**Kick-off: wall-mounted motorised linear module**

Our customer rents handling stations to packing plants. Each station needs one level, motor-driven axis that carries tooling along its rear wall. Crews change at every hire, tooling gets knocked, and units return dirty, so repair on the frame matters. We expect 500 a year, at a middle price.

**Performance**
- Stroke 1,140 mm at 215 mm/s; thrust 170 N continuous, 340 N peak.
- Payload 30 kg, its centre 35 mm in front of the tooling face; 10,000 km of travel.
- Static moments at the tooling: 110 N·m pitch, 110 N·m yaw, 120 N·m roll, with a factor of 2.
- Repeatability 0.02 mm.
- The station's cabinet holds a 220 V drive for a 100 W servo motor.
- A broken end-of-travel sensor wire must stop the axis.

**Fit**
- Frame posts stand 1,400 mm apart.
- Nothing may stand more than 70 mm off the wall, or take more than 280 mm of wall height, motor plugs included.
- Older frames take M5 screws from behind, in two rows 82 mm apart at 200 mm pitch, last step 228 mm. Newer ones have tapped M5 rows 76 mm apart, for screws from the front. Both have two 5 mm dowels 1,158 mm apart.
- Tooling plates have four M5 holes on 74 × 95 mm and two 5 mm dowels 95 mm apart.
- One person lifts it: 15 kg at most.

**Use and service**
- Indoors, 5 to 40 °C, cardboard dust, no washing.
- Lubrication with tooling in place.
- Quick-wearing drive parts changed on the frame in 30 minutes with hand tools.

**Making**
We are a machining shop with a small assembly bench. Tooling must pay for itself within a year, and one fitter builds each unit. Other strokes will follow and must not need new tooling.

## Design

X runs along the stroke from the belt housing's mounting face, Y across the body (up on the wall), Z out from the wall.

**1. What loads the axis**

The payload's centre is 97 mm off the wall and the guide's ball tracks are at 19.5 mm. In normal work 30 kg therefore rolls the guide with 294 N × 77.5 mm = 23 N·m. The static moments are about five times that, so they size the guide and its joints. The axis is level, so no brake is fitted.

**2. A screw, because the motor is small**

A 100 W servo gives 0.32 N·m, 0.64 at peak. A long toothed belt on a 24-tooth, 5 mm pitch pulley would get 0.32 / 0.0191 = 17 N from it and need a gearbox of about 10:1. A ball screw of 10 mm lead gives 2π × 0.32 / 0.010 × 0.85 = 171 N, and twice that at peak.

The lead is bounded on both sides. A 5 mm lead needs 2,580 rpm for 215 mm/s, and a 20 mm lead halves the thrust. At 10 mm the screw turns at 1,290 rpm. With the nut at the far end, 1,205 mm of screw with a 13 mm root is free. Fixed at one end and supported at the other, it whirls at about 1,690 rpm, and 80 % of that is 1,350. The margin is thin. With the carriage at home it also depends on the nut holding the screw's slope.

The screw is rolled, 16 mm, grade C7, with a preloaded nut.

**3. One full-size rail beside the screw**

A second rail and block of the same size would add 3.0 kg and take the module past 15 kg. Two smaller rails would need two parallel seats. One size 20 rail with one four-row block (C 20 kN, C0 32 kN, 330 N·m in roll, 280 in pitch and yaw) is enough:
- Pitch: 280 / 110 = 2.5. Roll: 330 / 120 = 2.75.
- Yaw, applied as 30 kg on an arm at the tooling face, also rolls the block by 12.5 N·m. The block sits 6 mm off the carriage's middle, so the yaw on it can reach 112 N·m. The factor is then 1 / (112/280 + 12.5/330 + 0.29/32) = 2.2.
- Life in steady travel: the 23 N·m, 1.8 N·m of yaw from those 6 mm and the weight equal 2.7 kN, so (20 / (1.2 × 2.7))³ × 50 km is over 11,000 km.

The price is an offset. The screw is 39 mm from the rail, and 38 mm from the line of the end stops. Peak thrust against a stop, up to 400 N through the belt's ratio, therefore yaws the carriage by 400 × 38 = 15 N·m.

**4. Fold the motor down the wall**

In line, the 92 mm motor and about 50 mm of coupling would make the module some 1,465 mm long, too much for the posts. Folded forward, the motor would break the 70 mm limit. Folded down beside the body, it gives 1,356 mm of length and 252 mm of height to the tips of the plugs.

A 9 mm belt of 3 mm pitch connects it, with 24 teeth on the motor and 28 on the screw. At 1:1 the 171 N would leave only 1 N for drag; 28 / 24 makes it 200 N, with the motor at 1,505 rpm. Centres of 81 mm suit a 240 mm belt (78 + 2 × 81). The motor slides 1 mm each way. A jack screw draws the belt to 30 N a strand, and four M4 screws lock the motor.

Each pulley has its flange on the inside. The only outer flange is a washer on the screw's end, so the belt comes off with both pulleys in place.

**5. A body with two slots**

The base is a channel 100 mm wide with walls 36 mm high. The carriage's wings rise outside an 80 mm wide arched cover, through a slot on each side. The tooling face is at Z 62, 2 mm above the cover's crown. A closed body with sealing strips would keep more dust out, but adds two wearing strips to every hire. I leave the slots open, subject to the dust test, and rely on the seals of block and bearings, and on the nut's wipers.

**6. Hold the screw at one end and let it grow at the other**

A pair of 7001 angular contact bearings takes thrust both ways at the motor end. A locknut preloads them through two collars. The far 6000 bearing slides in its bore, with 3 mm behind the screw's end; a 30 K rise lengthens 1.3 m of steel by 0.45 mm.

The end blocks have 0.2 mm of play each way on their guide dowels. The nut centres each block with the carriage wound to that end, and then its screws are tightened. This replaces tight position tolerances over 1.3 m.

**7. Stops, sensors and grease**

Polyurethane bumpers stop the carriage 8 mm before and 10 mm beyond the stroke. Slot photo sensors trip 2 mm beyond it at each end. The limits conduct while lit, so a broken wire reads as a trip. The sensors slide along a channel whose duct holds their leads, and each lead ends in its own M8 plug behind the motor. Nothing electrical rides on the carriage, so there is no moving cable.

Two nipples on the lower wing feed block and nut through drilled passages.

**Making 500 a year**
- *Base, cover, sensor channel (6063-T6) and carriage (6061-T6):* extruded, then sawn and machined. The volume should pay for simple dies, and another stroke is another saw length.
- *Bearing block, end cap, belt housing, belt cover:* milled from 6061-T6 plate. Casting dies would not pay back. Inside corners carry cutter radii.
- *Retainer, collars, locknut:* turned from free-cutting steel; the locknut's pad is turned from brass.
- *Motor plate, flag, sensor nuts:* laser-cut mild steel, with flat outlines.
- *Bought:* rail and block, screw and nut, bearings, motor, pulleys, belt, sensors, bumpers, nipples and fasteners.

**Building it**
1. Press the far dowels into the base. Screw the rail down against its shoulder, then add the guide block and the square nuts.
2. On the bench, join carriage and nut. Fit collars, bearing block, bearings, retainer and locknut; preload and lock. Add the far bearing.
3. Lower this group into the base and bolt the carriage to the guide block. Fit the end cap, centre both end blocks and tighten them.
4. Fit sensor channel, sensors and flag.
5. Fit belt housing, pulleys, motor and belt. Tension the belt and close the lid.
6. Grease, run the full stroke, fit the cover and measure repeatability.

To change a belt, remove the lid's four screws, slacken the motor and take off the end washer.

**Check against the brief**
- *Stroke 1,140 mm:* met, with 1,158 mm of travel between the bumpers.
- *215 mm/s:* to be tested, for the whirl margin. If the screw whirls, it must be thicker.
- *170 N and 340 N:* to be tested. 171 × 28 / 24 = 200 N is before drag from seals and preload, and a test must show that they take less than 30 N; otherwise the screw pulley needs more teeth. Peak torque gives 400 N, which leaves 60 N. It puts 0.64 / 0.0115 = 56 N on the belt, less than the 60 N that both strands hold at 30 N each, so neither goes slack; at 25 N one would. The motor's shaft must be checked for the 60 N.
- *30 kg for 10,000 km:* met by the guide in steady travel, at over 11,000 km; missed if the full thrust acts all the way. A constant 170 N at the tooling face adds 170 × 32 mm = 5.4 N·m of pitch and 170 × 17 mm = 2.9 N·m of yaw, which can cut the life to about 4,700 km. The buyer must say how much of the way it acts; for all of it the block needs 20 × (10,000 / 4,700)^(1/3) = 26 kN, and more length. Screw and bearing life must be worked out from load ratings and preload, as running 10,000 km takes 538 days.
- *Static moments, factor 2:* met by the guide at 2.2, for one moment at a time; the rail screws and the carriage's joint to be tested. All three at once leave the guide 1 / (110/280 + 110/280 + 120/330) = 0.87; the buyer must say whether they can coincide, which would take a larger guide. Roll pulls about 120 N·m / 10 mm = 12 kN on the few rail screws near the block. The factor makes that 24 kN. With rail holes at the usual 60 mm, two M5 screws of class 8.8 would share it and yield at 18 kN; at 30 mm four share it and yield at 36 kN. Their threads in the base must hold 240 N·m on test. Yaw needs about 8 kN of clamping from each of the carriage's four M5 screws if friction alone holds it, and the factor makes that 16 kN, more than they can give; class 12.9 screws and a shoulder share the work. They must hold 220 N·m on test, or get a friction shim, let into the carriage so that nut and grease seal keep their height.
- *Repeatability 0.02 mm:* to be tested at steady temperature. The far end moves about 14 µm per kelvin, so 1.5 K uses up the 0.02 mm. If the buyer needs it during warming too, the axis must get a linear scale.
- *1,400, 70 and 280 mm:* met, at 1,356, 62 and 252. Whether the cabinet's mating plugs and cable bends fit the 28 mm left is to be checked.
- *15 kg:* 13.5 kg by estimate; to be weighed.
- *220 V, 100 W; frame and tooling patterns:* met by the motor, screw rows at 82 and 76 mm, dowels at 1,158 mm and tooling holes at 74 × 95 mm. The buyer must still give the screws' place relative to the dowels, and the pitch of the 76 mm rows. Mounting from the front needs the cover off.
- *Broken sensor wire:* to be tested. The limits go to the drive's travel-inhibit inputs, which may stop only travel toward the broken sensor's end; the module's instructions must therefore have the drive set to trip on either one.
- *5 to 40 °C:* met for the screw's growth, 0.5 mm in 3 mm of room; motor, grease and the bow of a steel rail on an aluminium base to be tested.
- *Dust:* to be tested. The open slots are the weak spot. If dust passes the seals, they need strips; if it blinds the photo sensors, those need a hood.
- *Lubrication with tooling on:* met, once the carriage is 60 mm from home.
- *30-minute repair; one fitter:* to be tested.
- *Other strokes without new tooling:* met, though a longer screw must turn slower.
- *Middle price; tooling paid back in a year:* not costed; dies and parts must be priced before release.

**Two joints and the drag before release**

Both joints hold up the release until they pass their tests: if one is too weak, a knock could tear 30 kg off the wall. So does the drag, which decides whether the carriage can push 170 N. Release also waits for the buyer's answers, which may change the guide. The model that follows has neither the larger block nor the friction shim.

design.py (build123d, millimetres) builds the pieces and their assembly, and ends with product, the parts list, where each made piece names the folder of its shop programs. Its other words: bodies: what moves as one, the first standing still; joins: how the copies of a body hold; joints: a tree, each at 0 in the pose drawn; flexible: thin and springy; stops: copies that meet at the end of a range; couples: gears, screws, belts and cables; cables: drawn only; order: each copy with the way it comes from, and how far; show: about six seconds of the product at work; stands: false if it is held, hung or bolted down; mounted: what a wall, door or bench holds; carries: the load of its use; yearly: how many are made in a year; spec: the ratings, loads, sizes and flows of such a product; drives: what moves each axis; tools: tool points with their payload; unit: two parts of one bought reducer or screw. Part 1 of 2:

FILE: design.py
"""Semi-enclosed ball-screw linear module: 100 wide, 1140 stroke, 100 W servo folded beside the body.

The pieces are drawn on the module's own axes: X along the stroke from the face of the belt housing,
Y across the width, Z from the underside of the base to the cover. The module hangs on a wall, motor downward.
"""
import math

from build123d import *


# ---------------------------------------------------------------- axis
STROKE = 1140
HOME_X = 88                         # carriage centre at the start of the stroke
LEAD = 10
SCREW_Y, SCREW_Z = -17, 30
MOTOR_Y, MOTOR_Z = -98, 32
RAIL_Y = 22                         # as far out as the wall lets a full-size block go
CENTRE_HEIGHT = 200                 # the module's centre line above the floor

# ---------------------------------------------------------------- fasteners
PITCH = {3: 0.5, 4: 0.7, 5: 0.8, 6: 1.0}
CLEAR = {3: 3.4, 4: 4.5, 5: 5.5}
SINK = {4: 7.5, 5: 9.5}                                                 # counterbores for ISO 4762 heads
CAP_HEAD = {3: (5.5, 2.5), 4: (7, 3), 5: (8.5, 4)}                      # ISO 4762: head, key
BUTTON_HEAD = {3: (5.7, 1.65, 2), 4: (7.6, 2.2, 2.5)}                   # ISO 7380: head, height, key
BUTTON_SINK = 8
FLUSH_HEAD = (6.72, 1.86, 2)                                            # ISO 10642 M3: head, height, key
DRILL_POINT, JIG_POINT = 140, 118   # carbide drills on the mill, HSS in the jig
RUN_OUT = 2.5                       # pitches of core hole under a blind thread
PILOT_PAST = 0.6                    # pilot hole under a blind reamed hole
MOUTH = 0.3                         # chamfer at tapped and reamed holes
LEAD_IN = 0.5                       # chamfer at bores and spigots
SLIP = 0.03                         # play of a pilot in its bore
TIGHT = 0.01                        # a journal over its bearing's bore
DOWEL_D, DOWEL_L, DOWEL_OUT, DOWEL_SEAT = 3, 10, 2.5, 3     # ISO 2338; how far it stands out, and the blind hole that it enters
DOWEL_GRIP = 0.02                   # its own hole is reamed this much under it

# ---------------------------------------------------------------- base
BASE_L, BASE_W, WALL_H, EDGE_R = 1308, 100, 36, 5
PLATE_T = 7                         # plate of the bearing block, between housing and base
BASE_END = PLATE_T + BASE_L
FLOOR_T, WALL_IN = 7.5, 44
LEDGE_IN, LEDGE_TOP = 35, 11        # along each wall, for the mounting holes
RELIEF_W, RELIEF_T = 30, 0.5        # underside
SHOULDER_W, SHOULDER_H = 3, 2       # datum for the rail
SLOT_Z, SLOT_OPEN, SLOT_LIP, SLOT_W, SLOT_DEEP = 15.5, 3.3, 1.6, 5.9, 4.6   # takes DIN 562 M3 square nuts
OPEN_PORT, PORT_SLIT = (45.5, WALL_H - EDGE_R), 2.6         # the upper end screws go into extruded ports that are open to the inside
PORTS = [(side * y, z) for side in (1, -1) for y, z in ((BASE_W / 2 - EDGE_R, EDGE_R), OPEN_PORT)]
PORT_THREAD = 15
BASE_DOWELS = [(side * 38, LEDGE_TOP / 2) for side in (1, -1)]              # in both ends, to guide the end blocks on
MOUNT_ROWS, MOUNT_PITCH, MOUNT_END, MOUNT_THREAD = 82, 200, 40, 7           # blind M5, for screws from behind
MOUNT_X = [*range(MOUNT_END, BASE_L - 3 * MOUNT_END, MOUNT_PITCH), BASE_L - MOUNT_END]
BOLT_ROWS, BOLT_PAST, BOLT_SINK_T = 76, 12, 5.5                             # counterbored for M5 screws from the front
BOLT_HOLES = [(x + BOLT_PAST, side * BOLT_ROWS / 2) for side in (1, -1) for x in MOUNT_X[::side]]
LOCATE_D, LOCATE_T, LOCATE_SLOT_L, LOCATE_END = 5, 7, 7, 75                 # H7 hole and slot for the machine's two dowels
LOCATE_HOLE, LOCATE_SLOT = (LOCATE_END, MOUNT_ROWS / 2), (BASE_L - LOCATE_END, MOUNT_ROWS / 2)

# ---------------------------------------------------------------- guide
# A low size 20 guide with one four-row block: C 20 kN, C0 32 kN, static moments 330 N m in roll and 280 in pitch and yaw.
RAIL_W, RAIL_PITCH, RAIL_HOLES = 20, 30, 43         # half the usual pitch: four screws share the roll moment
RAIL_H, RAIL_BORE, RAIL_SINK_T = 15.5, 6, 8.5
RAIL_GAP = 1                        # at each end, for the tolerance of its cut length
RAIL_X = [BASE_L / 2 + (k - (RAIL_HOLES - 1) / 2) * RAIL_PITCH for k in range(RAIL_HOLES)]
RACE_Z, RACE_SPAN, RACE_R = 12, 6.5, 2          # two ball tracks in each flank
BLOCK_L, BLOCK_STEEL_L, BLOCK_W, BLOCK_H, BLOCK_GAP, BLOCK_CHAMFER = 76, 50, 42, 28, 4.7, 0.5
BLOCK_SEAL_T, BLOCK_SEAL_H = 2.5, 20
BLOCK_SPAN, BLOCK_THREAD = 32, 7    # four M5 holes on a square
BLOCK_PATTERN = [(i * BLOCK_SPAN / 2, j * BLOCK_SPAN / 2) for j in (1, -1) for i in (j, -j)]
BLOCK_PORT_X, BLOCK_PORT_D = -30, 3             # grease port in the top of an end cap
O_RING_BORE, O_RING_CORD, O_RING_SEAT_D, O_RING_SEAT_T = 4, 1.5, 7.4, 1.2   # seals that port to the carriage, squeezed by a fifth
BLOCK_TOP = FLOOR_T + BLOCK_H

# ---------------------------------------------------------------- cover
COVER_W, COVER_TOP, COVER_LIP_Z, COVER_T = 80, 60, 49.5, 2.5
ARCH_R, BAND_W, BAND_H, COVER_EDGE_R = 140, 45, 1, 3.5
COVER_SEAT_Z, COVER_LAND = 52.5, (23, 32)       # lands under the screws
COVER_SCREW_Y, COVER_SCREW_END, COVER_SINK_Z = 27.5, 5, 54.5
COVER_HOLES = [(x, side * COVER_SCREW_Y) for x in (COVER_SCREW_END, BASE_L - COVER_SCREW_END) for side in (1, -1)]
COVER_THREAD = 7.5
COVER_GAP = 0.2                     # to each end plate

# ---------------------------------------------------------------- bearing block and end cap
BOSS_GAP = 0.5                      # between a boss and the profiles that it stands in
BOSS_R = 6.5                        # its inside corners
GUIDE_HOLE_D = 3.4                  # round the base's dowels: each end block has room to be set in line with the nut
PLATE_LIFT = 0.3                    # the end plates stay clear of the machine's face, however they are set
BEARING_BLOCK_L, CAP_BOSS_L = 25, 12
CAP_T, CAP_RIM_T, CAP_EDGE_R = 10, 5, 1
CAP_R = ((COVER_TOP / 2) ** 2 + (CAP_T - CAP_RIM_T) ** 2) / (2 * (CAP_T - CAP_RIM_T))
CAP_SINK_X = {EDGE_R: 2.5, WALL_H - EDGE_R: 4.5}            # floor of the counterbore, by the screw's height
NOTCH_W, NOTCH_T, NOTCH_R, NOTCH_EDGE_R = 8, 6, 2.5, 1.2           # lets the square nuts in
BAND_RAMP = 1.2                     # the band's step is a ramp on the end plates
BLOCK_SINK_T = 4.3
FIXED_BEARING = (12, 28, 8)         # 7001: bore, outside, width
FLOAT_BEARING = (10, 26, 8)         # 6000
PAIR_X = 5                          # outer face of the bearing pair
PAIR_END = PAIR_X + 2 * FIXED_BEARING[2]
RING_CLEAR_D = 24                   # shoulders touch the outer rings only
RETAINER_D, RETAINER_T, RETAINER_PCD, RETAINER_GAP, RETAINER_THREAD = 46, 7, 36, 0.5, 10.5   # it bears on the outer rings, however narrow they come
RETAINER_HOLES = [(RETAINER_PCD / 2 * y, RETAINER_PCD / 2 * z) for y, z in ((1, 0), (0, 1), (-1, 0), (0, -1))]
COLLAR_D, COLLAR_L = 17, 7
LOCKNUT_D, LOCKNUT_AF, LOCKNUT_L, LOCKNUT_FLATS, LOCKNUT_PITCH = 22, 19, 7, 3.5, 1
LOCKNUT_X = PAIR_X - COLLAR_L
PAD_D, PAD_L, LOCK_SCREW_L = 2.4, 2, 3
FLOAT_X, FLOAT_BORE_T = BASE_END - CAP_BOSS_L + 1, 15               # room behind the screw's end for its cut length and its warming
FLOAT_BORE = FLOAT_BEARING[1] + 0.02            # the outer ring slides as the screw warms
CIRCLIP_GROOVE, CIRCLIP_T = 9.6, 1  # DIN 471 for a 10 shaft
BUMPER_D, BUMPER_L, BUMPER_STUD, BUMPER_THREAD = 10, 10, 6, 7.5
BUMPER_AT = (21, 41)                # Y and Z, on the carriage's end faces
POST_AF, POST_L = 7, 10             # carries the far bumper past the nut's flange
HOUSING_SPREAD, HOUSING_OUTER_Y, HOUSING_THREAD = (22.5, 15), 34, 9.5   # three screws round the retainer, one over the rail
HOUSING_SCREWS = [(SCREW_Y + i * HOUSING_SPREAD[0], SCREW_Z + j * HOUSING_SPREAD[1]) for i, j in ((-1, -1), (1, -1), (1, 1))] + [(HOUSING_OUTER_Y, SCREW_Z)]
HOUSING_DOWEL = (20, SCREW_Z)

# ---------------------------------------------------------------- ball screw
SCREW_D, SCREW_ROOT, TRACK_BALL_R, DRIVE_D = 16, 13, 1.65, 10
NUT_D, NUT_L, NUT_FLANGE_D, NUT_FLANGE_T, NUT_AF, NUT_PCD = 28, 57, 48, 10, 40, 38      # DIN 69051 form B
NUT_HOLES = [(NUT_PCD / 2 * math.cos(math.radians(a)), NUT_PCD / 2 * math.sin(math.radians(a))) for a in (45, 135, 225, 315)]
NUT_THREAD, NUT_BORE_T = 12, NUT_L - NUT_FLANGE_T + 1       # in the carriage
NUT_GROOVE_W, NUT_GROOVE_T, NUT_FEED_D = 3, 0.8, 2.5        # grease groove round its body, and the hole from there to the balls
DEFLECTORS = (9, 31, 40)            # behind the flange
KEY_W, KEY_L, KEY_IN, KEYWAY_OUT = 3, 10, 1.8, 1.4          # DIN 6885 A; a 100 W servo's shaft takes this key too
SHOULDER_X, DRIVE_END_X, DRIVE_THREAD = -9.5, -23, 10       # the drive end, tapped M4

# ---------------------------------------------------------------- carriage
CARRIAGE_L, WING_IN, WING_OUT, WING_FOOT, WING_TOP, WING_CHAMFER = 90, 43, 52, 38, 62, 0.8
BRIDGE_TOP, HUMP_TOP, BODY_HALF, KEEL_Z = 47, 49, 41, 12    # hump and keel round the nut
ROOT_Y, ROOT_TOP, ROOT_R = 44, 52.5, 3                      # round relief at each wing's root, for the cover's lip
WING_HOLES, WING_THREAD, WING_DOWEL_D, WING_DOWEL_T = (74, 95), 15, 5, 12
GROOVE_Z, GROOVE_PITCH, GROOVES, GROOVE_R = 50.5, 2, 4, 0.5
FLAG_HOLES, FLAG_HOLE_Z, FLAG_THREAD = 18, 43, 7
BLOCK_X = (CARRIAGE_L - BLOCK_L) / 2 - 1        # the block's far seal lies just behind the carriage's end
BLOCK_SINK_Z, DATUM_H = 41.5, 5     # the seat of the block's screws, and its shoulder
BLOCK_HOLES = [(BLOCK_X + x, RAIL_Y + y) for x, y in BLOCK_PATTERN]
SCREW_WAY_D = 18
# Two nipples on the outside of the lower wing feed block and nut through drilled passages, with cover and tooling in place.
# A grease gun has room at both once the carriage is 60 from home.
NIPPLE_M, NIPPLE_AF, NIPPLE_H, NIPPLE_HEAD_D, NIPPLE_THREAD = 6, 7, 10, 6.5, 5.5        # DIN 71412 A
BLOCK_FEED_X, NUT_FEED_X, GREASE_Z, GREASE_THREAD = BLOCK_X + BLOCK_PORT_X, 24, 43, 7
BRANCH_D, BRANCH_RISE = 2.5, GREASE_Z - BLOCK_TOP       # rises at 45 degrees from the block's port to the end of its passage
BRANCH_OUT, BRANCH_L = Vector(0, 1, -1).normalized(), BRANCH_RISE * math.sqrt(2) + BRANCH_D
BRANCH_START = Vector(BLOCK_FEED_X, RAIL_Y, BLOCK_TOP) + BRANCH_OUT * BRANCH_D             # clear of the block's seat
PASSAGES = [(BLOCK_FEED_X, WING_OUT + RAIL_Y - BRANCH_RISE), (NUT_FEED_X, WING_OUT + SCREW_Y - 5)]     # X and depth: to the block, to the nut
NEAR_STOP = BEARING_BLOCK_L + BUMPER_L + CARRIAGE_L / 2 - HOME_X
FAR_STOP = BASE_END - CAP_BOSS_L - POST_L - BUMPER_L - CARRIAGE_L / 2 - HOME_X

# ---------------------------------------------------------------- belt drive
HOUSING_L, HOUSING_W, HOUSING_T, HOUSING_R, HOUSING_Y = 184, 60, 25, 6, -40
HOUSING_WALL, HOUSING_FLOOR, POCKET_R = 4, 4, 17
LID_T, LID_EDGE_R = 6, 4
LID_RECESS, LID_SPIGOT, LID_SPIGOT_W, LID_PLAY, LID_SINK_T, LID_THREAD = 3, 1.5, 2, 0.15, 2.5, 12
LID_SCREWS = [(HOUSING_Y + i * (HOUSING_L / 2 - HOUSING_R), MOTOR_Z + j * (HOUSING_W / 2 - HOUSING_R)) for i in (1, -1) for j in (1, -1)]
SPARE_PCD, SPARE_D = 46, 4.3        # for a motor with a 40 flange
SPARE_HOLES = [(MOTOR_Y + SPARE_PCD / 2 * y, MOTOR_Z + SPARE_PCD / 2 * z) for y, z in ((1, 0), (0, 1), (-1, 0), (0, -1))]
TENSION, PILOT_PLAY = 1, 0.1        # the motor slides this far each way on its pilot
MOTOR_PLATE_W, MOTOR_PLATE_T, MOTOR_PLATE_R, MOTOR_PLATE_BORE = 44, 6, 4, 27
JACK_X, JACK_Y = -HOUSING_FLOOR - MOTOR_PLATE_T / 2, HOUSING_Y - HOUSING_L / 2          # the screw that draws the belt tight
MOTOR_TEETH, SCREW_TEETH, BELT_PITCH, BELT_W, BELT_BACK, BELT_TOOTH_H, BELT_TOOTH_W = 24, 28, 3, 9, 1.2, 1.2, 1.7       # HTD 3M
TIP_R = {teeth: teeth * BELT_PITCH / (2 * math.pi) - 0.38 for teeth in (MOTOR_TEETH, SCREW_TEETH)}
GAP_W, GAP_T, TOOTH_R = 2, 1.3, 0.25            # round-bottomed tooth gaps with rounded tips
# Each pulley has its flange on the inside, so the belt slides on and off once the end washer, the only outer flange, is away.
HUB_D, FLANGE_D, FLANGE_T, TEETH_L = 20, {MOTOR_TEETH: 25, SCREW_TEETH: 30}, 1, 10          # the motor's pulley passes the slot of its pilot
SHIM_D, SHIM_T = 16, 1              # DIN 988, widens the screw's shoulder
END_WASHER_BORE, END_WASHER_T = 4.3, 1.5
SCREW_HUB_X, MOTOR_HUB_X, TEETH_X = SHOULDER_X - SHIM_T, -6, -13.5          # backs of the two hubs, inner end of the teeth
SET_SCREW_X, SET_SCREW_L = -9, 4    # in the motor's pulley
SCREW_KEY_X, MOTOR_KEY_X = (x - 1 - KEY_L / 2 for x in (SCREW_HUB_X, MOTOR_HUB_X))

# ---------------------------------------------------------------- servo motor
MOTOR_W, MOTOR_L, MOTOR_CORNER_R, MOTOR_FLANGE_T = 38, 92, 3.5, 6
MOTOR_PILOT_D, MOTOR_PILOT_L, MOTOR_PCD, SHAFT_D, SHAFT_L, SHAFT_IN = 30, 3, 45, 8, 25, 20      # 100 W servo face
MOTOR_BOLT = MOTOR_PCD / 2 * math.sqrt(0.5)
MOTOR_HOLES = [(i * MOTOR_BOLT, j * MOTOR_BOLT) for i in (1, -1) for j in (1, -1)]
SCOOP_R, SCOOP_END, MOTOR_SEAMS, ENCODER_SCOOP, ENCODER_END = 3.6, 52, (62, 68), 71, 89
FLUTE_AT, FLUTE_R, REAR_PAD_T = 10, 0.4, 1      # a fine flute beside each scoop; the raised pad on the encoder cap
OUTLET_W, POWER_OUTLET, POWER_REACH, ENCODER_REACH = 23, (38, 62), 31, 28
POWER_PLUG, ENCODER_PLUG = (27, -176), (68.5, -165)         # X and Y of each plug's top
PIN_PITCH, PLUG_BODY_L, PLUG_NOSE_L = 4.2, 15, 9
GLAND_D, GLAND_REACH = 8, 26

# ---------------------------------------------------------------- sensors
CHANNEL_W, CHANNEL_BACK, CHANNEL_FACE, CHANNEL_TOP = 18.5, 2, 18, 20
CHANNEL_START, CHANNEL_WALL = 30, 2             # the leads leave its open end behind the motor
CHANNEL_OPEN, CHANNEL_NUT_W, CHANNEL_NUT_Z = 10.5, 13.5, (13.5, 17)
DUCT_OPEN, DUCT_Z = 9, (3.5, 11)                # open to the front all along, so a lead drops in wherever its sensor stands
SERRATIONS, SERRATION_PITCH, SERRATION_R = 8, 2, 0.35
CHANNEL_SCREW_END, CHANNEL_ACCESS_D = 22, 7.2
CHANNEL_HEAD_UNDER = 0.1            # the countersunk heads lie below the wall of the nuts' way
CHANNEL_SCREW_FIRST = 150           # clear of the motor
CHANNEL_SCREW_X = [CHANNEL_SCREW_FIRST, BASE_L / 2, BASE_L - CHANNEL_SCREW_END]
SENSOR_Y = -(BASE_W + CHANNEL_W) / 2
SENSOR_W, SENSOR_L, SENSOR_T, FORK_L, FORK_H, FORK_GAP, FORK_FLOOR = 13.5, 12.5, 4, 6.5, 13, 5, 5
SENSOR_HOLE_X, SENSOR_HOLES = 7.5, 7
SENSOR_PLUG_L, SENSOR_PLUG_W, SENSOR_PLUG_T, BLADE = 16.5, 13, 5.5, (6, 9, 1)
SENSOR_NUT_L, SENSOR_NUT_W, SENSOR_NUT_T = 14, 13, 3        # long enough to bridge an access hole
FLAG_L, FLAG_T, FLAG_R, FLAG_TOP = 28, 2, 1.5, 48.5
SPACER_BORE, SPACER_D, SPACER_L = 3.2, 6, 6     # stand the flag off the wing, 1.25 or more from either cheek of a fork
VANE_L, VANE_Z = 14, (25.5, 36)     # the part of the flag that passes the forks
HOME_SWITCH_X = 102
LIMIT_PAST = 2                      # the limits trip this far beyond the stroke
SENSORS = [(HOME_X - VANE_L / 2 - LIMIT_PAST, -1),          # near limit: X of the fork, side of the plug
           (HOME_SWITCH_X, 1),                              # home
           (HOME_X + STROKE + VANE_L / 2 + LIMIT_PAST, 1)]  # far limit
WIRE_D, FOLD_R = 2, 6               # the three leads are equally long: each reaches the far end, and its spare lies folded in the duct
CLIP_X, CLIP_Z, CLIP_W, CLIP_BORE, CLIP_T = 24, sum(DUCT_Z) / 2, 8, 4, 1                    # grips the leads where they leave
CLIP_Y = -(BASE_W + CLIP_BORE) / 2 - CLIP_T
LEAD_PLUG_D, LEAD_PLUG_L, LEAD_PLUG_X, LEAD_PLUG_Y = 9.5, 32, (34, 46, 58), -100            # M8 plugs, hanging by the motor's
SQUARE_NUT_W, SQUARE_NUT_T = 5.5, 1.8           # DIN 562 M3

PX, NX, PY, NY, PZ, NZ = (1, 0, 0), (-1, 0, 0), (0, 1, 0), (0, -1, 0), (0, 0, 1), (0, 0, -1)


# ================================================================ helpers
def facing(normal, *points):
    """A place at each point, its Z along the normal."""
    return [Plane(p, x_dir=PY if normal[0] else PX, z_dir=normal).location for p in points]


def across(x, points, y0=0, z0=0):
    """Points (y, z) of a cross-section, at x."""
    return [(x, y0 + y, z0 + z) for y, z in points]


def outline(points):
    """A face through corners (x, y) or (x, y, radius)."""
    with BuildSketch() as sketch:
        with BuildLine():
            Polyline(*[p[:2] for p in points], close=True)
        make_face()
        for x, y, radius in (p for p in points if len(p) > 2):
            fillet(sketch.vertices().sort_by_distance((x, y, 0))[0], radius)
    return sketch.sketch


def both_sides(half):
    """The corners of a symmetric outline from those of its right half."""
    return [*half, *[(-p[0], *p[1:]) for p in reversed(half)]]


def turned(points, axis=Axis.Z):
    """A solid of revolution through corners (radius, place along the axis)."""
    with BuildPart() as part:
        with BuildSketch(Plane.XZ if axis == Axis.Z else Plane.YX):
            add(outline(points))
        revolve(axis=axis)
    return part.part


def point_of(d, angle=DRILL_POINT):
    return d / 2 / math.tan(math.radians(angle / 2))


def core_of(m):
    return round(m - PITCH[m], 1)


def pilot_of(d):
    return round(d - 0.2, 1)


def tapped(m, depth, drilled=None):
    """A blind thread with its core hole, which the jig may drill on as a passage."""
    core, end = core_of(m) / 2, drilled or depth + RUN_OUT * PITCH[m]
    tip = end + point_of(2 * core, JIG_POINT if drilled else DRILL_POINT)
    return turned([(0, 0), (m / 2 + MOUTH, 0), (m / 2, -MOUTH), (m / 2, -depth), (core, -depth), (core, -end), (0, -tip)])


def reamed(d, depth):
    """A blind dowel hole with its pilot hole."""
    pilot, end = pilot_of(d) / 2, depth + PILOT_PAST
    return turned([(0, 0), (d / 2 + MOUTH, 0), (d / 2, -MOUTH), (d / 2, -depth), (pilot, -depth), (pilot, -end), (0, -end - point_of(2 * pilot))])


def blind(d, depth):
    """A drilled hole with a lead-in, ending in the drill's point."""
    return turned([(0, 0), (d / 2 + MOUTH, 0), (d / 2, -MOUTH), (d / 2, -depth), (0, -depth - point_of(d))])


def bored(d, depth, chamfer_size=LEAD_IN):
    """A flat-bottomed or through bore with a lead-in."""
    return turned([(0, 0), (d / 2 + chamfer_size, 0), (d / 2, -chamfer_size), (d / 2, -depth), (0, -depth)])


def cut(tool, normal, *points):
    with Locations(*facing(normal, *points)):
        add(tool, mode=Mode.SUBTRACT)


def plain(d, depth):
    return Solid.make_cylinder(d / 2, depth, Plane.XY.offset(-depth))


def hexagon(af):
    with BuildSketch() as sketch:
        RegularPolygon(af / 2, 6, major_radius=False)
    return sketch.sketch


def arch(y, below=0):
    """Height of the cover's arch at y, so far below its outer radius."""
    return COVER_TOP - ARCH_R + math.sqrt((ARCH_R - below) ** 2 - y * y)


def corner(sketch, y, z):
    """The corner of a symmetric sketch at (y, z), and its twin."""
    return [sketch.vertices().sort_by_distance((side * y, z, 0))[0] for side in (1, -1)]


# ================================================================ sections
def base_section():
    side, neck, room = BASE_W / 2, BASE_W / 2 - SLOT_LIP, BASE_W / 2 - SLOT_DEEP
    with BuildSketch() as sketch:
        add(outline(both_sides([
            (RELIEF_W / 2 - RELIEF_T, RELIEF_T), (RELIEF_W / 2, 0), (side, 0, EDGE_R),
            (side, SLOT_Z - SLOT_OPEN / 2), (neck, SLOT_Z - SLOT_OPEN / 2), (neck, SLOT_Z - SLOT_W / 2), (room, SLOT_Z - SLOT_W / 2),
            (room, SLOT_Z + SLOT_W / 2), (neck, SLOT_Z + SLOT_W / 2), (neck, SLOT_Z + SLOT_OPEN / 2), (side, SLOT_Z + SLOT_OPEN / 2),
            (side, WALL_H, EDGE_R), (WALL_IN, WALL_H, 0.4), (WALL_IN, LEDGE_TOP, 0.5), (LEDGE_IN, LEDGE_TOP, 0.5), (LEDGE_IN, FLOOR_T, 0.5)])))
        with Locations(*[Location((s * OPEN_PORT[0], OPEN_PORT[1]), 90 + 90 * s) for s in (1, -1)]):
            Circle(core_of(4) / 2, mode=Mode.SUBTRACT)
            Rectangle(EDGE_R, PORT_SLIT, align=(Align.MIN, Align.CENTER), mode=Mode.SUBTRACT)
        with Locations((RAIL_Y - RAIL_W / 2, FLOOR_T)):
            Rectangle(SHOULDER_W, SHOULDER_H, align=(Align.MAX, Align.MIN))
    return sketch.sketch


def cover_section():
    side, band, (land_in, land_out) = COVER_W / 2, BAND_W / 2, COVER_LAND
    inner, skin = side - COVER_T, BAND_H + COVER_T
    with BuildSketch() as sketch:
        with BuildLine():
            RadiusArc((0, COVER_TOP), (band, arch(band)), ARCH_R)
            Line((band, arch(band)), (band, arch(band, BAND_H)))
            RadiusArc((band, arch(band, BAND_H)), (side, arch(side, BAND_H)), ARCH_R - BAND_H)
            Polyline((side, arch(side, BAND_H)), (side, COVER_LIP_Z), (inner, COVER_LIP_Z), (inner, arch(inner, skin)))
            RadiusArc((inner, arch(inner, skin)), (land_out, COVER_SEAT_Z), skin - ARCH_R)
            Polyline((land_out, COVER_SEAT_Z), (land_in, COVER_SEAT_Z), (land_in - 3, arch(land_in - 3, skin)))
            RadiusArc((land_in - 3, arch(land_in - 3, skin)), (0, COVER_TOP - skin), skin - ARCH_R)
            mirror(about=Plane.YZ)
        make_face()
        fillet(corner(sketch, side, arch(side, BAND_H)), COVER_EDGE_R)
        fillet(corner(sketch, inner, arch(inner, skin)), COVER_EDGE_R - COVER_T)
    return sketch.sketch


def end_section():
    """Outline of both end plates: base and cover in one."""
    side, top, root = BASE_W / 2, COVER_W / 2, BASE_W / 2 - NOTCH_T
    crest, foot = BAND_W / 2 - BAND_RAMP, BAND_W / 2 + BAND_RAMP
    low, high = SLOT_Z - NOTCH_W / 2, SLOT_Z + NOTCH_W / 2
    with BuildSketch() as sketch:
        with BuildLine():
            Line((-side, PLATE_LIFT), (side, PLATE_LIFT))
            ThreePointArc((-crest, arch(crest)), (0, COVER_TOP), (crest, arch(crest)))
            for s in (1, -1):
                Polyline(*[(s * y, z) for y, z in ((side, PLATE_LIFT), (side, low), (root, low), (root, high), (side, high), (side, WALL_H), (top, WALL_H), (top, arch(top, BAND_H)))])
                RadiusArc((s * foot, arch(foot, BAND_H)), (s * top, arch(top, BAND_H)), s * (ARCH_R - BAND_H))
                Line((s * foot, arch(foot, BAND_H)), (s * crest, arch(crest)))
        make_face()
        fillet(corner(sketch, side, PLATE_LIFT) + corner(sketch, side, WALL_H), EDGE_R)
        fillet(corner(sketch, top, arch(top, BAND_H)), COVER_EDGE_R)
        fillet(corner(sketch, side, low) + corner(sketch, side, high), NOTCH_EDGE_R)
        fillet(corner(sketch, root, low) + corner(sketch, root, high) + corner(sketch, foot, arch(foot, BAND_H)) + corner(sketch, crest, arch(crest)), NOTCH_R)
    return sketch.sketch


def boss_section():
    """The part of each end block that stands between base and cover; it bridges the rail."""
    wide, low, ledge, lip = WALL_IN - 2 * BOSS_GAP, FLOOR_T + BOSS_GAP, LEDGE_TOP + BOSS_GAP, COVER_LIP_Z - BOSS_GAP
    ramp, foot = ledge - low, 3 * BOSS_GAP - LEDGE_IN
    step, over_rail = RAIL_Y - RAIL_W / 2 - 2, FLOOR_T + RAIL_H + 2
    crown = [(wide, WALL_H), (COVER_W / 2, WALL_H), (COVER_W / 2, lip), (COVER_LAND[1] + 3, lip, BOSS_R), (COVER_LAND[1] - 0.5, COVER_SEAT_Z)]
    return outline([(-wide, ledge, 1), (foot, ledge, BOSS_R), (foot + ramp, low, 1), (step - ramp, low, 1), (step, ledge, 1),
                    (step, over_rail, BOSS_R), (wide, over_rail, 1), *both_sides(crown)])


def rail_section(play=0.0):
    w = RAIL_W / 2 + play
    with BuildSketch() as sketch:
        add(outline(both_sides([(w - 0.4, 0), (w, 0.4), (w, RAIL_H + play)])))
        with Locations((0, RACE_Z)):
            with GridLocations(RAIL_W + 1, RACE_SPAN, 2, 2):
                Circle(RACE_R - play, mode=Mode.SUBTRACT)
    return sketch.sketch


def carriage_section():
    datum, edge, hump = RAIL_Y - BLOCK_W / 2, RAIL_Y + BLOCK_W / 2, NUT_D / 2 + 2
    wing = [(WING_OUT, WING_FOOT, 0.5), (WING_OUT, WING_TOP), (WING_IN, WING_TOP), (WING_IN, ROOT_TOP, 0.5), (ROOT_Y, ROOT_TOP - ROOT_Y + WING_IN, 2), (ROOT_Y, BRIDGE_TOP, ROOT_R)]
    rise, relief = HUMP_TOP - BRIDGE_TOP, 0.5
    with BuildSketch() as sketch:
        add(outline([
            (datum, BLOCK_TOP), (edge, BLOCK_TOP), (edge, WING_FOOT, 0.5), *wing,
            (SCREW_Y + hump + rise, BRIDGE_TOP), (SCREW_Y + hump, HUMP_TOP), (SCREW_Y - hump, HUMP_TOP), (SCREW_Y - hump - rise, BRIDGE_TOP),
            *[(-p[0], *p[1:]) for p in reversed(wing)], (-BODY_HALF, WING_FOOT, 0.5),
            (-BODY_HALF, KEEL_Z + 8, 2), (-BODY_HALF + 8, KEEL_Z, 2), (datum - relief, KEEL_Z, 2), (datum - relief, BLOCK_TOP - DATUM_H - relief), (datum, BLOCK_TOP - DATUM_H)]))
        with Locations(*[(side * WING_OUT, GROOVE_Z + k * GROOVE_PITCH) for side in (1, -1) for k in range(GROOVES)]):
            Circle(GROOVE_R, mode=Mode.SUBTRACT)
    return sketch.sketch


def channel_section():
    """About its own middle in Y: the way of the sensors' nuts in front, the duct of their leads behind it."""
    side, inner, lip, nut, ledge = CHANNEL_W / 2, CHANNEL_W / 2 - CHANNEL_WALL, CHANNEL_OPEN / 2, CHANNEL_NUT_W / 2, DUCT_OPEN / 2
    with BuildSketch() as sketch:
        add(outline(both_sides([(side, CHANNEL_BACK, 0.5), (side, CHANNEL_TOP, 0.5), (inner, CHANNEL_TOP, 0.5), (inner, CHANNEL_FACE), (lip, CHANNEL_FACE),
                                (lip, CHANNEL_NUT_Z[1]), (nut, CHANNEL_NUT_Z[1]), (nut, CHANNEL_NUT_Z[0]), (ledge, CHANNEL_NUT_Z[0], 0.5), (ledge, DUCT_Z[1], 0.5),
                                (inner, DUCT_Z[1]), (inner, DUCT_Z[0])])))
        with Locations((-side, (CHANNEL_BACK + CHANNEL_TOP) / 2)):
            with GridLocations(0, SERRATION_PITCH, 1, SERRATIONS):
                Circle(SERRATION_R, mode=Mode.SUBTRACT)
    return sketch.sketch


def housing_section(inset=0.0):
    """The outside of the belt housing, or with an inset the pocket and what fits it."""
    with BuildSketch() as sketch:
        with Locations((HOUSING_Y, MOTOR_Z)):
            RectangleRounded(HOUSING_L - 2 * inset, HOUSING_W - 2 * inset, POCKET_R + HOUSING_WALL - inset if inset else HOUSING_R)
    return sketch.sketch


def along_x(section, x0, x1, mode=Mode.ADD):
    extrude(Plane.YZ.offset(x0) * section, x1 - x0, dir=PX, mode=mode)


def edges_at(part, x):
    return part.edges().filter_by(lambda e: abs(e.bounding_box().min.X - x) + abs(e.bounding_box().max.X - x) < 1e-4)


# ================================================================ made pieces
def make_base():
    with BuildPart() as base:
        along_x(base_section(), 0, BASE_L)
        cut(plain(5, FLOOR_T), PZ, *[(x, RAIL_Y, FLOOR_T) for x in RAIL_X])
        cut(tapped(5, MOUNT_THREAD), NZ, *[(x, side * MOUNT_ROWS / 2, 0) for x in MOUNT_X for side in (1, -1)])
        cut(plain(CLEAR[5], LEDGE_TOP), PZ, *[(x, y, LEDGE_TOP) for x, y in BOLT_HOLES])
        cut(plain(SINK[5], BOLT_SINK_T), PZ, *[(x, y, LEDGE_TOP) for x, y in BOLT_HOLES])
        cut(reamed(LOCATE_D, LOCATE_T), NZ, (*LOCATE_HOLE, 0))
        with BuildSketch():
            with Locations(LOCATE_SLOT):
                SlotOverall(LOCATE_SLOT_L, LOCATE_D)
        extrude(amount=LOCATE_T, mode=Mode.SUBTRACT)
        chamfer(base.edges().filter_by(lambda e: math.dist(e.center(), (*LOCATE_SLOT, 0)) < LOCATE_SLOT_L and abs(e.center().Z) < 1e-4), MOUTH)
        for x, normal in ((0, NX), (BASE_L, PX)):
            cut(tapped(4, PORT_THREAD), normal, *across(x, PORTS))
            cut(reamed(DOWEL_D - DOWEL_GRIP, DOWEL_L - DOWEL_OUT), normal, *across(x, BASE_DOWELS))
    return base.part


def make_cover():
    with BuildPart() as cover:
        along_x(cover_section(), COVER_GAP, BASE_L - COVER_GAP)
        with Locations(*[(x, y, COVER_TOP) for x, y in COVER_HOLES]):
            CounterBoreHole(CLEAR[4] / 2, BUTTON_SINK / 2, COVER_TOP - COVER_SINK_Z)
    return cover.part


def make_sensor_channel():
    with BuildPart() as channel:
        along_x(channel_section(), CHANNEL_START, BASE_L)
        seats, wall = [(x, CHANNEL_NUT_W / 2, SLOT_Z) for x in CHANNEL_SCREW_X], (CHANNEL_W - CHANNEL_NUT_W) / 2
        cut(plain(CHANNEL_ACCESS_D, CHANNEL_W), PY, *seats)
        cut(bored(CLEAR[3], wall, (FLUSH_HEAD[0] - CLEAR[3]) / 2 + CHANNEL_HEAD_UNDER), NY, *seats)
    return channel.part


def make_carriage():
    end, (hole_x, hole_y) = CARRIAGE_L / 2, WING_HOLES
    with BuildPart() as carriage:
        along_x(carriage_section(), -end, end)
        chamfer(carriage.edges().group_by(Axis.Z)[-1], WING_CHAMFER)
        cut(tapped(5, WING_THREAD), PZ, *[(i * hole_x / 2, j * hole_y / 2, WING_TOP) for i in (1, -1) for j in (1, -1)])
        cut(reamed(WING_DOWEL_D, WING_DOWEL_T), PZ, *[(0, j * hole_y / 2, WING_TOP) for j in (1, -1)])
        for side, normal in ((1, PY), (-1, NY)):
            cut(tapped(3, FLAG_THREAD), normal, *[(i * FLAG_HOLES / 2, side * WING_OUT, FLAG_HOLE_Z) for i in (1, -1)])
        with Locations(*[(x, y, BRIDGE_TOP) for x, y in BLOCK_HOLES]):
            CounterBoreHole(CLEAR[5] / 2, SINK[5] / 2, BRIDGE_TOP - BLOCK_SINK_Z)
        cut(plain(SCREW_WAY_D, CARRIAGE_L), PX, (end, SCREW_Y, SCREW_Z))
        cut(bored(NUT_D, NUT_BORE_T), PX, (end, SCREW_Y, SCREW_Z))
        cut(bored(SCREW_WAY_D, 1), NX, (-end, SCREW_Y, SCREW_Z))
        cut(tapped(5, NUT_THREAD), PX, *across(end, NUT_HOLES, SCREW_Y, SCREW_Z))
        for x, depth in PASSAGES:
            cut(tapped(NIPPLE_M, GREASE_THREAD, depth), NY, (x, -WING_OUT, GREASE_Z))
        cut(plain(BRANCH_D, BRANCH_L), tuple(BRANCH_OUT), BRANCH_START)
    return carriage.part


def make_bearing_block():
    axis, recess = (0, SCREW_Y, SCREW_Z), PAIR_X + RETAINER_GAP
    with BuildPart() as block:
        along_x(end_section(), 0, PLATE_T)
        along_x(boss_section(), PLATE_T, BEARING_BLOCK_L)
        cut(bored(RETAINER_D, recess), NX, axis)
        cut(bored(FIXED_BEARING[1], PAIR_END - recess), NX, (recess, SCREW_Y, SCREW_Z))
        cut(plain(RING_CLEAR_D, BEARING_BLOCK_L), NX, axis)
        cut(tapped(4, RETAINER_THREAD), NX, *across(recess, RETAINER_HOLES, SCREW_Y, SCREW_Z))
        cut(tapped(5, HOUSING_THREAD), NX, *across(0, HOUSING_SCREWS))
        cut(reamed(DOWEL_D - DOWEL_GRIP, DOWEL_L - DOWEL_OUT), NX, (0, *HOUSING_DOWEL))
        cut(plain(CLEAR[4], PLATE_T), NX, *across(0, PORTS))
        cut(plain(SINK[4], BLOCK_SINK_T), NX, *across(0, PORTS))
        cut(bored(GUIDE_HOLE_D, PLATE_T, MOUTH), NX, *across(0, BASE_DOWELS))
        cut(tapped(4, BUMPER_THREAD), PX, (BEARING_BLOCK_L, *BUMPER_AT))
        cut(tapped(4, COVER_THREAD), PZ, *[(PLATE_T + COVER_SCREW_END, side * COVER_SCREW_Y, COVER_SEAT_Z) for side in (1, -1)])
    return block.part


def make_end_cap():
    with BuildPart() as cap:
        along_x(end_section(), 0, CAP_T + 1)
        with Locations((CAP_T - CAP_R, 0, COVER_TOP / 2)):
            Cylinder(CAP_R, 2 * BASE_W, rotation=(90, 0, 180), mode=Mode.INTERSECT)
        fillet(cap.faces().filter_by(GeomType.CYLINDER).sort_by(SortBy.AREA)[-1].edges(), CAP_EDGE_R)
        along_x(boss_section(), -CAP_BOSS_L, 0)
        cut(bored(FLOAT_BORE, FLOAT_BORE_T), NX, (-CAP_BOSS_L, SCREW_Y, SCREW_Z))
        cut(blind(GUIDE_HOLE_D, DOWEL_SEAT), NX, *across(0, BASE_DOWELS))
        cut(plain(CLEAR[4], CAP_T), PX, *across(CAP_T, PORTS))
        for y, z in PORTS:
            cut(plain(SINK[4], CAP_T - CAP_SINK_X[z]), PX, (CAP_T, y, z))
        cut(tapped(4, BUMPER_THREAD), NX, (-CAP_BOSS_L, *BUMPER_AT))
        cut(tapped(4, COVER_THREAD), PZ, *[(-COVER_SCREW_END, side * COVER_SCREW_Y, COVER_SEAT_Z) for side in (1, -1)])
    return cap.part


def make_belt_housing():
    with BuildPart() as housing:
        along_x(housing_section(), -HOUSING_T, 0)
        along_x(housing_section(HOUSING_WALL), -HOUSING_T, -HOUSING_FLOOR, Mode.SUBTRACT)
        chamfer(housing.faces().sort_by(Axis.X)[0].inner_wires()[0].edges(), LEAD_IN)
        with BuildSketch(Plane.YZ):
            with Locations((MOTOR_Y, MOTOR_Z)):
                SlotCenterToCenter(2 * TENSION, MOTOR_PILOT_D + PILOT_PLAY)
        extrude(amount=-HOUSING_FLOOR, mode=Mode.SUBTRACT)
        chamfer(housing.faces().sort_by(Axis.X)[-1].inner_wires()[0].edges(), LEAD_IN)
        with BuildSketch(Plane.YZ):
            with Locations(*[(MOTOR_Y + y, MOTOR_Z + z) for y, z in MOTOR_HOLES]):
                SlotCenterToCenter(2 * TENSION, CLEAR[4])
        extrude(amount=-HOUSING_FLOOR, mode=Mode.SUBTRACT)
        cut(bored(RETAINER_D, HOUSING_FLOOR), PX, (0, SCREW_Y, SCREW_Z))
        cut(bored(DOWEL_D + SLIP, HOUSING_FLOOR, MOUTH), PX, (0, *HOUSING_DOWEL))
        cut(plain(CLEAR[5], HOUSING_FLOOR), PX, *across(0, HOUSING_SCREWS))
        cut(bored(SPARE_D, HOUSING_FLOOR, MOUTH), PX, *across(0, SPARE_HOLES))
        cut(bored(core_of(4), HOUSING_T, 2 * MOUTH), PX, *across(0, LID_SCREWS))
        cut(bored(4, LID_THREAD, MOUTH), NX, *across(-HOUSING_T, LID_SCREWS))
        cut(plain(CLEAR[3], HOUSING_WALL), NY, (JACK_X, JACK_Y, MOTOR_Z))
    return housing.part


def make_belt_cover():
    with BuildPart() as lid:
        along_x(housing_section(), -LID_T, 0)
        fillet(edges_at(lid, -LID_T), LID_EDGE_R)
        along_x(housing_section(HOUSING_WALL + LID_PLAY), 0, LID_SPIGOT)
        chamfer(edges_at(lid, LID_SPIGOT), LEAD_IN)
        along_x(housing_section(HOUSING_WALL + LID_PLAY + LID_SPIGOT_W), -LID_RECESS, LID_SPIGOT, Mode.SUBTRACT)
        cut(plain(CLEAR[4], LID_T), NX, *across(-LID_T, LID_SCREWS))
        cut(plain(BUTTON_SINK, LID_SINK_T), NX, *across(-LID_T, LID_SCREWS))
    return lid.part


def make_motor_plate():
    """Under the heads of the motor's four screws; the jack screw draws it, and the motor with it, toward -X."""
    with BuildPart() as plate:
        with BuildSketch():
            RectangleRounded(MOTOR_PLATE_W, MOTOR_PLATE_W, MOTOR_PLATE_R)
            Circle(MOTOR_PLATE_BORE / 2, mode=Mode.SUBTRACT)
            with Locations(*MOTOR_HOLES):
                Circle(CLEAR[4] / 2, mode=Mode.SUBTRACT)
        extrude(amount=MOTOR_PLATE_T)
        cut(bored(3, MOTOR_PLATE_W / 2, MOUTH), NX, (-MOTOR_PLATE_W / 2, 0, MOTOR_PLATE_T / 2))
    return plate.part


def ring(inside, outside, length, c=MOUTH):
    i, o = inside / 2, outside / 2
    return turned([(i + c, 0), (o - c, 0), (o, c), (o, length - c), (o - c, length), (i + c, length), (i, length - c), (i, c)])


def make_retainer():
    with BuildPart() as retainer:
        add(ring(RING_CLEAR_D, RETAINER_D - SLIP, RETAINER_T, LEAD_IN))
        with Locations(*[(x, y, RETAINER_T) for x, y in RETAINER_HOLES]):
            CounterBoreHole(CLEAR[4] / 2, SINK[4] / 2, BLOCK_SINK_T)
    return retainer.part


def make_collar():
    with BuildPart() as collar:
        add(ring(FIXED_BEARING[0] + SLIP, COLLAR_D, COLLAR_L))
    return collar.part


def make_locknut():
    with BuildPart() as nut:
        add(ring(FIXED_BEARING[0], LOCKNUT_D, LOCKNUT_L, LEAD_IN))
        with BuildSketch(Plane.XY.offset(LOCKNUT_L)):
            Circle(LOCKNUT_D)
            Rectangle(LOCKNUT_AF, LOCKNUT_AF, rotation=45, mode=Mode.SUBTRACT)
        extrude(amount=-LOCKNUT_FLATS, mode=Mode.SUBTRACT)
        cut(plain(3, LOCKNUT_D / 2), PY, (0, LOCKNUT_D / 2, LOCKNUT_L / 2))
    return nut.part


def make_lock_pad():
    with BuildPart() as pad:
        Cylinder(PAD_D / 2, PAD_L, align=(Align.CENTER, Align.CENTER, Align.MIN))
    return pad.part


def flag_outline():
    """Wide where it is screwed to the wing, narrow where it runs through the forks."""
    r = FLAG_R
    return outline(both_sides([(VANE_L / 2, VANE_Z[0], r), (VANE_L / 2, VANE_Z[1], r), (FLAG_L / 2, VANE_Z[1], r), (FLAG_L / 2, FLAG_TOP, r)]))


def make_flag():
    with BuildPart() as flag:
        with BuildSketch():
            add(flag_outline())
            with Locations((0, FLAG_HOLE_Z)):
                with GridLocations(FLAG_HOLES, 0, 2, 1):
                    Circle(CLEAR[3] / 2, mode=Mode.SUBTRACT)
        extrude(amount=FLAG_T)
    return flag.part


def make_sensor_nut():
    with BuildPart() as nut:
        with BuildSketch():
            RectangleRounded(SENSOR_NUT_L, SENSOR_NUT_W, 1)
            with GridLocations(0, SENSOR_HOLES, 1, 2):
                Circle(3 / 2, mode=Mode.SUBTRACT)
        extrude(amount=SENSOR_NUT_T)
    return nut.part


# ================================================================ bought pieces
def make_rail():
    with BuildPart() as rail:
        along_x(rail_section(), RAIL_GAP, BASE_L - RAIL_GAP)
        with Locations(*[(x, 0, RAIL_H) for x in RAIL_X]):
            CounterBoreHole(RAIL_BORE / 2, SINK[5] / 2, RAIL_SINK_T)
    return rail.part


def make_guide_block():
    """Its balls are left out"""
    def body(inset, top):
        w = BLOCK_W / 2 - inset
        return outline(both_sides([(w, BLOCK_GAP), (w, top - BLOCK_CHAMFER), (w - BLOCK_CHAMFER, top)]))

    end, port = BLOCK_L / 2, (BLOCK_PORT_X, 0, BLOCK_H)
    with BuildPart() as block:
        along_x(body(0, BLOCK_H), -BLOCK_STEEL_L / 2, BLOCK_STEEL_L / 2)
        along_x(body(0.3, BLOCK_H - 0.3), BLOCK_SEAL_T - end, end - BLOCK_SEAL_T)       # ball returns
        along_x(body(0.6, BLOCK_SEAL_H), -end, end)                                     # end seals
        along_x(rail_section(0.04), -end, end, Mode.SUBTRACT)
        cut(plain(5, BLOCK_THREAD), PZ, *[(x, y, BLOCK_H) for x, y in BLOCK_PATTERN])
        cut(plain(O_RING_SEAT_D, O_RING_SEAT_T), PZ, port)
        cut(plain(BLOCK_PORT_D, BLOCK_H - RAIL_H), PZ, port)
    return block.part


def make_o_ring():
    with BuildPart() as seal:
        Torus((O_RING_BORE + O_RING_CORD) / 2, O_RING_CORD / 2)
    return seal.part


def key_section():
    with BuildSketch() as sketch:
        SlotOverall(KEY_L, KEY_W)
    return sketch.sketch


def keyseat(d, x):
    extrude(Pos(x, 0, KEY_IN - d / 2) * key_section(), KEY_W, dir=NZ, mode=Mode.SUBTRACT)


def make_ball_screw():
    """Rolled, right-handed, with machined ends; the bearing seats are k5."""
    drive, stem, seat, tail = DRIVE_D / 2 - 0.005, FIXED_BEARING[0] / 2, (FIXED_BEARING[0] + TIGHT) / 2, (FLOAT_BEARING[0] + TIGHT) / 2
    shoulder, groove, track = PAIR_END + COLLAR_L, FLOAT_X + FLOAT_BEARING[2], SCREW_ROOT / 2 + TRACK_BALL_R
    with BuildPart() as one_turn:
        with BuildLine():
            Helix(LEAD, LEAD, track)
        with BuildSketch(Plane.XZ):
            with Locations((track, 0)):
                Circle(TRACK_BALL_R)
        sweep(is_frenet=True)
    with BuildPart() as screw:
        add(turned([(0, shoulder), (SCREW_D / 2, shoulder), (SCREW_D / 2, FLOAT_X), (0, FLOAT_X)], Axis.X))
        with Locations(*[Pos(x, 0, 0) * Rot(0, 90, 0) for x in range(shoulder - LEAD - LEAD // 2, FLOAT_X + LEAD // 2, LEAD)]):
            add(one_turn.part, mode=Mode.SUBTRACT)
        add(turned([(0, DRIVE_END_X), (drive - LEAD_IN, DRIVE_END_X), (drive, DRIVE_END_X + LEAD_IN), (drive, SHOULDER_X), (stem - MOUTH, SHOULDER_X), (stem, SHOULDER_X + MOUTH),
                    (stem, PAIR_X - 1), (seat, PAIR_X - 0.5), (seat, shoulder), (0, shoulder)], Axis.X))
        add(turned([(0, FLOAT_X), (tail, FLOAT_X), (tail, groove), (CIRCLIP_GROOVE / 2, groove), (CIRCLIP_GROOVE / 2, groove + CIRCLIP_T + 0.1),
                    (tail, groove + CIRCLIP_T + 0.1), (tail, BASE_END - LEAD_IN), (tail - LEAD_IN, BASE_END), (0, BASE_END)], Axis.X))
        keyseat(DRIVE_D, SCREW_KEY_X)
        cut(tapped(4, DRIVE_THREAD), NX, (DRIVE_END_X, 0, 0))
    return screw.part

def make_ball_nut():
    """Its ground body is its pilot in the carriage. Its balls and their track are left out"""
    r, back, feed = NUT_D / 2 - SLIP / 2, NUT_FLANGE_T - NUT_L, NUT_FEED_X - CARRIAGE_L / 2
    groove = [(r - deep, feed + side * NUT_GROOVE_W / 2) for deep, side in ((0, -1), (NUT_GROOVE_T, -1), (NUT_GROOVE_T, 1), (0, 1))]
    with BuildPart() as nut:
        add(turned([(SCREW_D / 2 + 0.04, back + 1), (r - 3, back + 1), (r - 3, back), (r - LEAD_IN, back), (r, back + LEAD_IN), *groove, (r, 0), (NUT_FLANGE_D / 2, 0),
                    (NUT_FLANGE_D / 2, NUT_FLANGE_T), (r - 3, NUT_FLANGE_T), (r - 3, NUT_FLANGE_T - 1), (SCREW_D / 2 + 0.04, NUT_FLANGE_T - 1)], Axis.X))
        Box(2 * NUT_L, NUT_FLANGE_D + 1, NUT_AF, mode=Mode.INTERSECT)
        cut(plain(CLEAR[5], NUT_FLANGE_T), PX, *across(NUT_FLANGE_T, NUT_HOLES + [(NUT_PCD / 2, 0), (-NUT_PCD / 2, 0)]))
        cut(plain(NUT_FEED_D, r), PZ, (feed, 0, r))
        for k, x in enumerate(DEFLECTORS):
            with Locations(Rot(120 * k, 0, 0) * Pos(-x, 0, r)):
                Hole(4.5, 1.2)
    return nut.part


def bearing_ring(sizes, inner):
    """The inner ring with its balls, or the outer ring with its track; no cage, seals or contact angle"""
    bore, outside, width = sizes
    middle, ball = (bore + outside) / 4, 0.15 * (outside - bore)
    with BuildPart() as part:
        if inner:
            add(ring(bore, 2 * middle - 1.3 * ball, width))
            with Locations((0, 0, width / 2)):
                with PolarLocations(middle, 9):
                    Sphere(ball, rotation=(0, 0, 180))
        else:
            add(ring(2 * middle + 1.3 * ball, outside, width))
            with Locations((0, 0, width / 2)):
                Torus(middle, ball + 0.03, mode=Mode.SUBTRACT)
    return part.part


def make_thrust_inner_ring():
    return bearing_ring(FIXED_BEARING, True)


def make_thrust_outer_ring():
    return bearing_ring(FIXED_BEARING, False)


def make_tail_inner_ring():
    return bearing_ring(FLOAT_BEARING, True)


def make_tail_outer_ring():
    return bearing_ring(FLOAT_BEARING, False)


def make_circlip():
    with BuildPart() as clip:
        with BuildSketch():
            with Locations((0, -0.3)):
                Circle(CIRCLIP_GROOVE / 2 + 1.5)
            with Locations((1.9, 6.4), (-1.9, 6.4)):
                Circle(1.5)
                Circle(0.75, mode=Mode.SUBTRACT)
            Circle(CIRCLIP_GROOVE / 2, mode=Mode.SUBTRACT)
            Rectangle(1, 10, align=(Align.CENTER, Align.MIN), mode=Mode.SUBTRACT)
        extrude(amount=CIRCLIP_T)
    return clip.part


def make_key():
    with BuildPart() as key:
        extrude(key_section(), KEY_W)
    return key.part


def gap_centres(tip_r):
    """Centre of a tooth gap's round bottom, on +X, and of the rounded tip beside it."""
    root, tip, apart = tip_r - GAP_T + GAP_W / 2, tip_r - TOOTH_R, GAP_W / 2 + TOOTH_R
    x = (root ** 2 + tip ** 2 - apart ** 2) / (2 * root)
    return Vector(root, 0), Vector(x, math.sqrt(tip ** 2 - x ** 2))


def tooth_gap(tip_r):
    root, tip = gap_centres(tip_r)
    flank, land = root + (tip - root).normalized() * GAP_W / 2, tip.normalized() * tip_r
    with BuildSketch() as sketch:
        with BuildLine():
            RadiusArc((tip_r - GAP_T, 0), flank, GAP_W / 2)
            RadiusArc(flank, land, -TOOTH_R)
            Polyline(land, land + (1, 0), (land.X + 1, 0))
            mirror(about=Plane.XZ)
        make_face()
    return sketch.sketch


def pulley(count, bore, hub_l, teeth_l):
    """Hub on z = 0, then the flange and the teeth; the keyway lies toward +X."""
    r, hub, teeth, end = bore / 2, HUB_D / 2, hub_l + FLANGE_T, hub_l + FLANGE_T + teeth_l
    flange, tip = FLANGE_D[count] / 2, TIP_R[count]
    with BuildPart() as wheel:
        add(turned([(r + MOUTH, 0), (hub - MOUTH, 0), (hub, MOUTH), (hub, hub_l), (flange, hub_l), (flange, teeth - MOUTH), (flange - MOUTH, teeth),
                    (tip, teeth), (tip, end), (r + MOUTH, end), (r, end - MOUTH), (r, MOUTH)]))
        with BuildSketch(Plane.XY.offset(teeth)):
            with PolarLocations(0, count):
                add(tooth_gap(tip))
        extrude(amount=teeth_l, mode=Mode.SUBTRACT)
        with BuildSketch():
            Rectangle(r + KEYWAY_OUT, KEY_W + SLIP / 2, align=(Align.MIN, Align.CENTER))
        extrude(amount=end, mode=Mode.SUBTRACT)
    return wheel.part


def make_screw_pulley():
    return pulley(SCREW_TEETH, DRIVE_D, SCREW_HUB_X - TEETH_X - FLANGE_T, TEETH_L)


def make_motor_pulley():
    """It ends flush with the motor's shaft, which sets it in line with the other."""
    with BuildPart() as wheel:
        add(pulley(MOTOR_TEETH, SHAFT_D, MOTOR_HUB_X - TEETH_X - FLANGE_T, SHAFT_L + TEETH_X))
        cut(plain(3, (HUB_D - SHAFT_D) / 2), PX, (HUB_D / 2, 0, MOTOR_HUB_X - SET_SCREW_X))
    return wheel.part


def make_shim():
    with BuildPart() as shim:
        add(ring(DRIVE_D + SLIP, SHIM_D, SHIM_T, 0.05))
    return shim.part


def make_end_washer():
    with BuildPart() as washer:
        add(ring(END_WASHER_BORE, FLANGE_D[SCREW_TEETH], END_WASHER_T))
    return washer.part


def make_belt():
    """Round the screw pulley at the origin and the motor pulley, in the plane of its width's middle."""
    reach = Vector(MOTOR_Y - SCREW_Y, MOTOR_Z - SCREW_Z)
    turn = math.degrees(math.atan2(reach.Y, reach.X))
    lean = math.degrees(math.asin((TIP_R[SCREW_TEETH] - TIP_R[MOTOR_TEETH]) / reach.length))     # of each strand to the line of centres
    low, high = turn + 90 - lean, turn - 90 + lean
    pulleys = [(Vector(), SCREW_TEETH, low, high + 360), (reach, MOTOR_TEETH, high, low)]        # centre, teeth, and the angles where the belt meets and leaves it

    def loop(above):
        """A face round both pulleys, so far above their tips."""
        arcs = [[centre + Vector(math.cos(a), math.sin(a)) * (TIP_R[around] + above) for a in (math.radians(start), math.radians((start + end) / 2), math.radians(end))]
                for centre, around, start, end in pulleys]
        with BuildSketch() as sketch:
            with BuildLine():
                for arc, following in (arcs, arcs[::-1]):
                    ThreePointArc(*arc)
                    Line(arc[-1], following[0])
            make_face()
        return sketch.sketch

    count, teeth = round(reach.length / BELT_PITCH), []
    for centre, around, start, _ in pulleys:
        step, tip = 360 / around, TIP_R[around]
        first = 90 + step * math.ceil((start - 90) / step)      # the first tooth that lies in a gap of this pulley
        teeth += [Location(centre, first + k * step) * Pos(tip, 0) for k in range(around // 2)]
        teeth += [Location(centre, start) * Pos(tip, BELT_PITCH * ((first - start) / step - k)) for k in range(1, count + 1)]
    with BuildSketch() as band:
        add(loop(BELT_BACK))
        add(loop(0), mode=Mode.SUBTRACT)
        with Locations(*teeth):
            SlotOverall(2 * BELT_TOOTH_H - 0.1, BELT_TOOTH_W)
    with BuildPart() as belt:
        along_x(band.sketch, -BELT_W / 2, BELT_W / 2)
    return belt.part
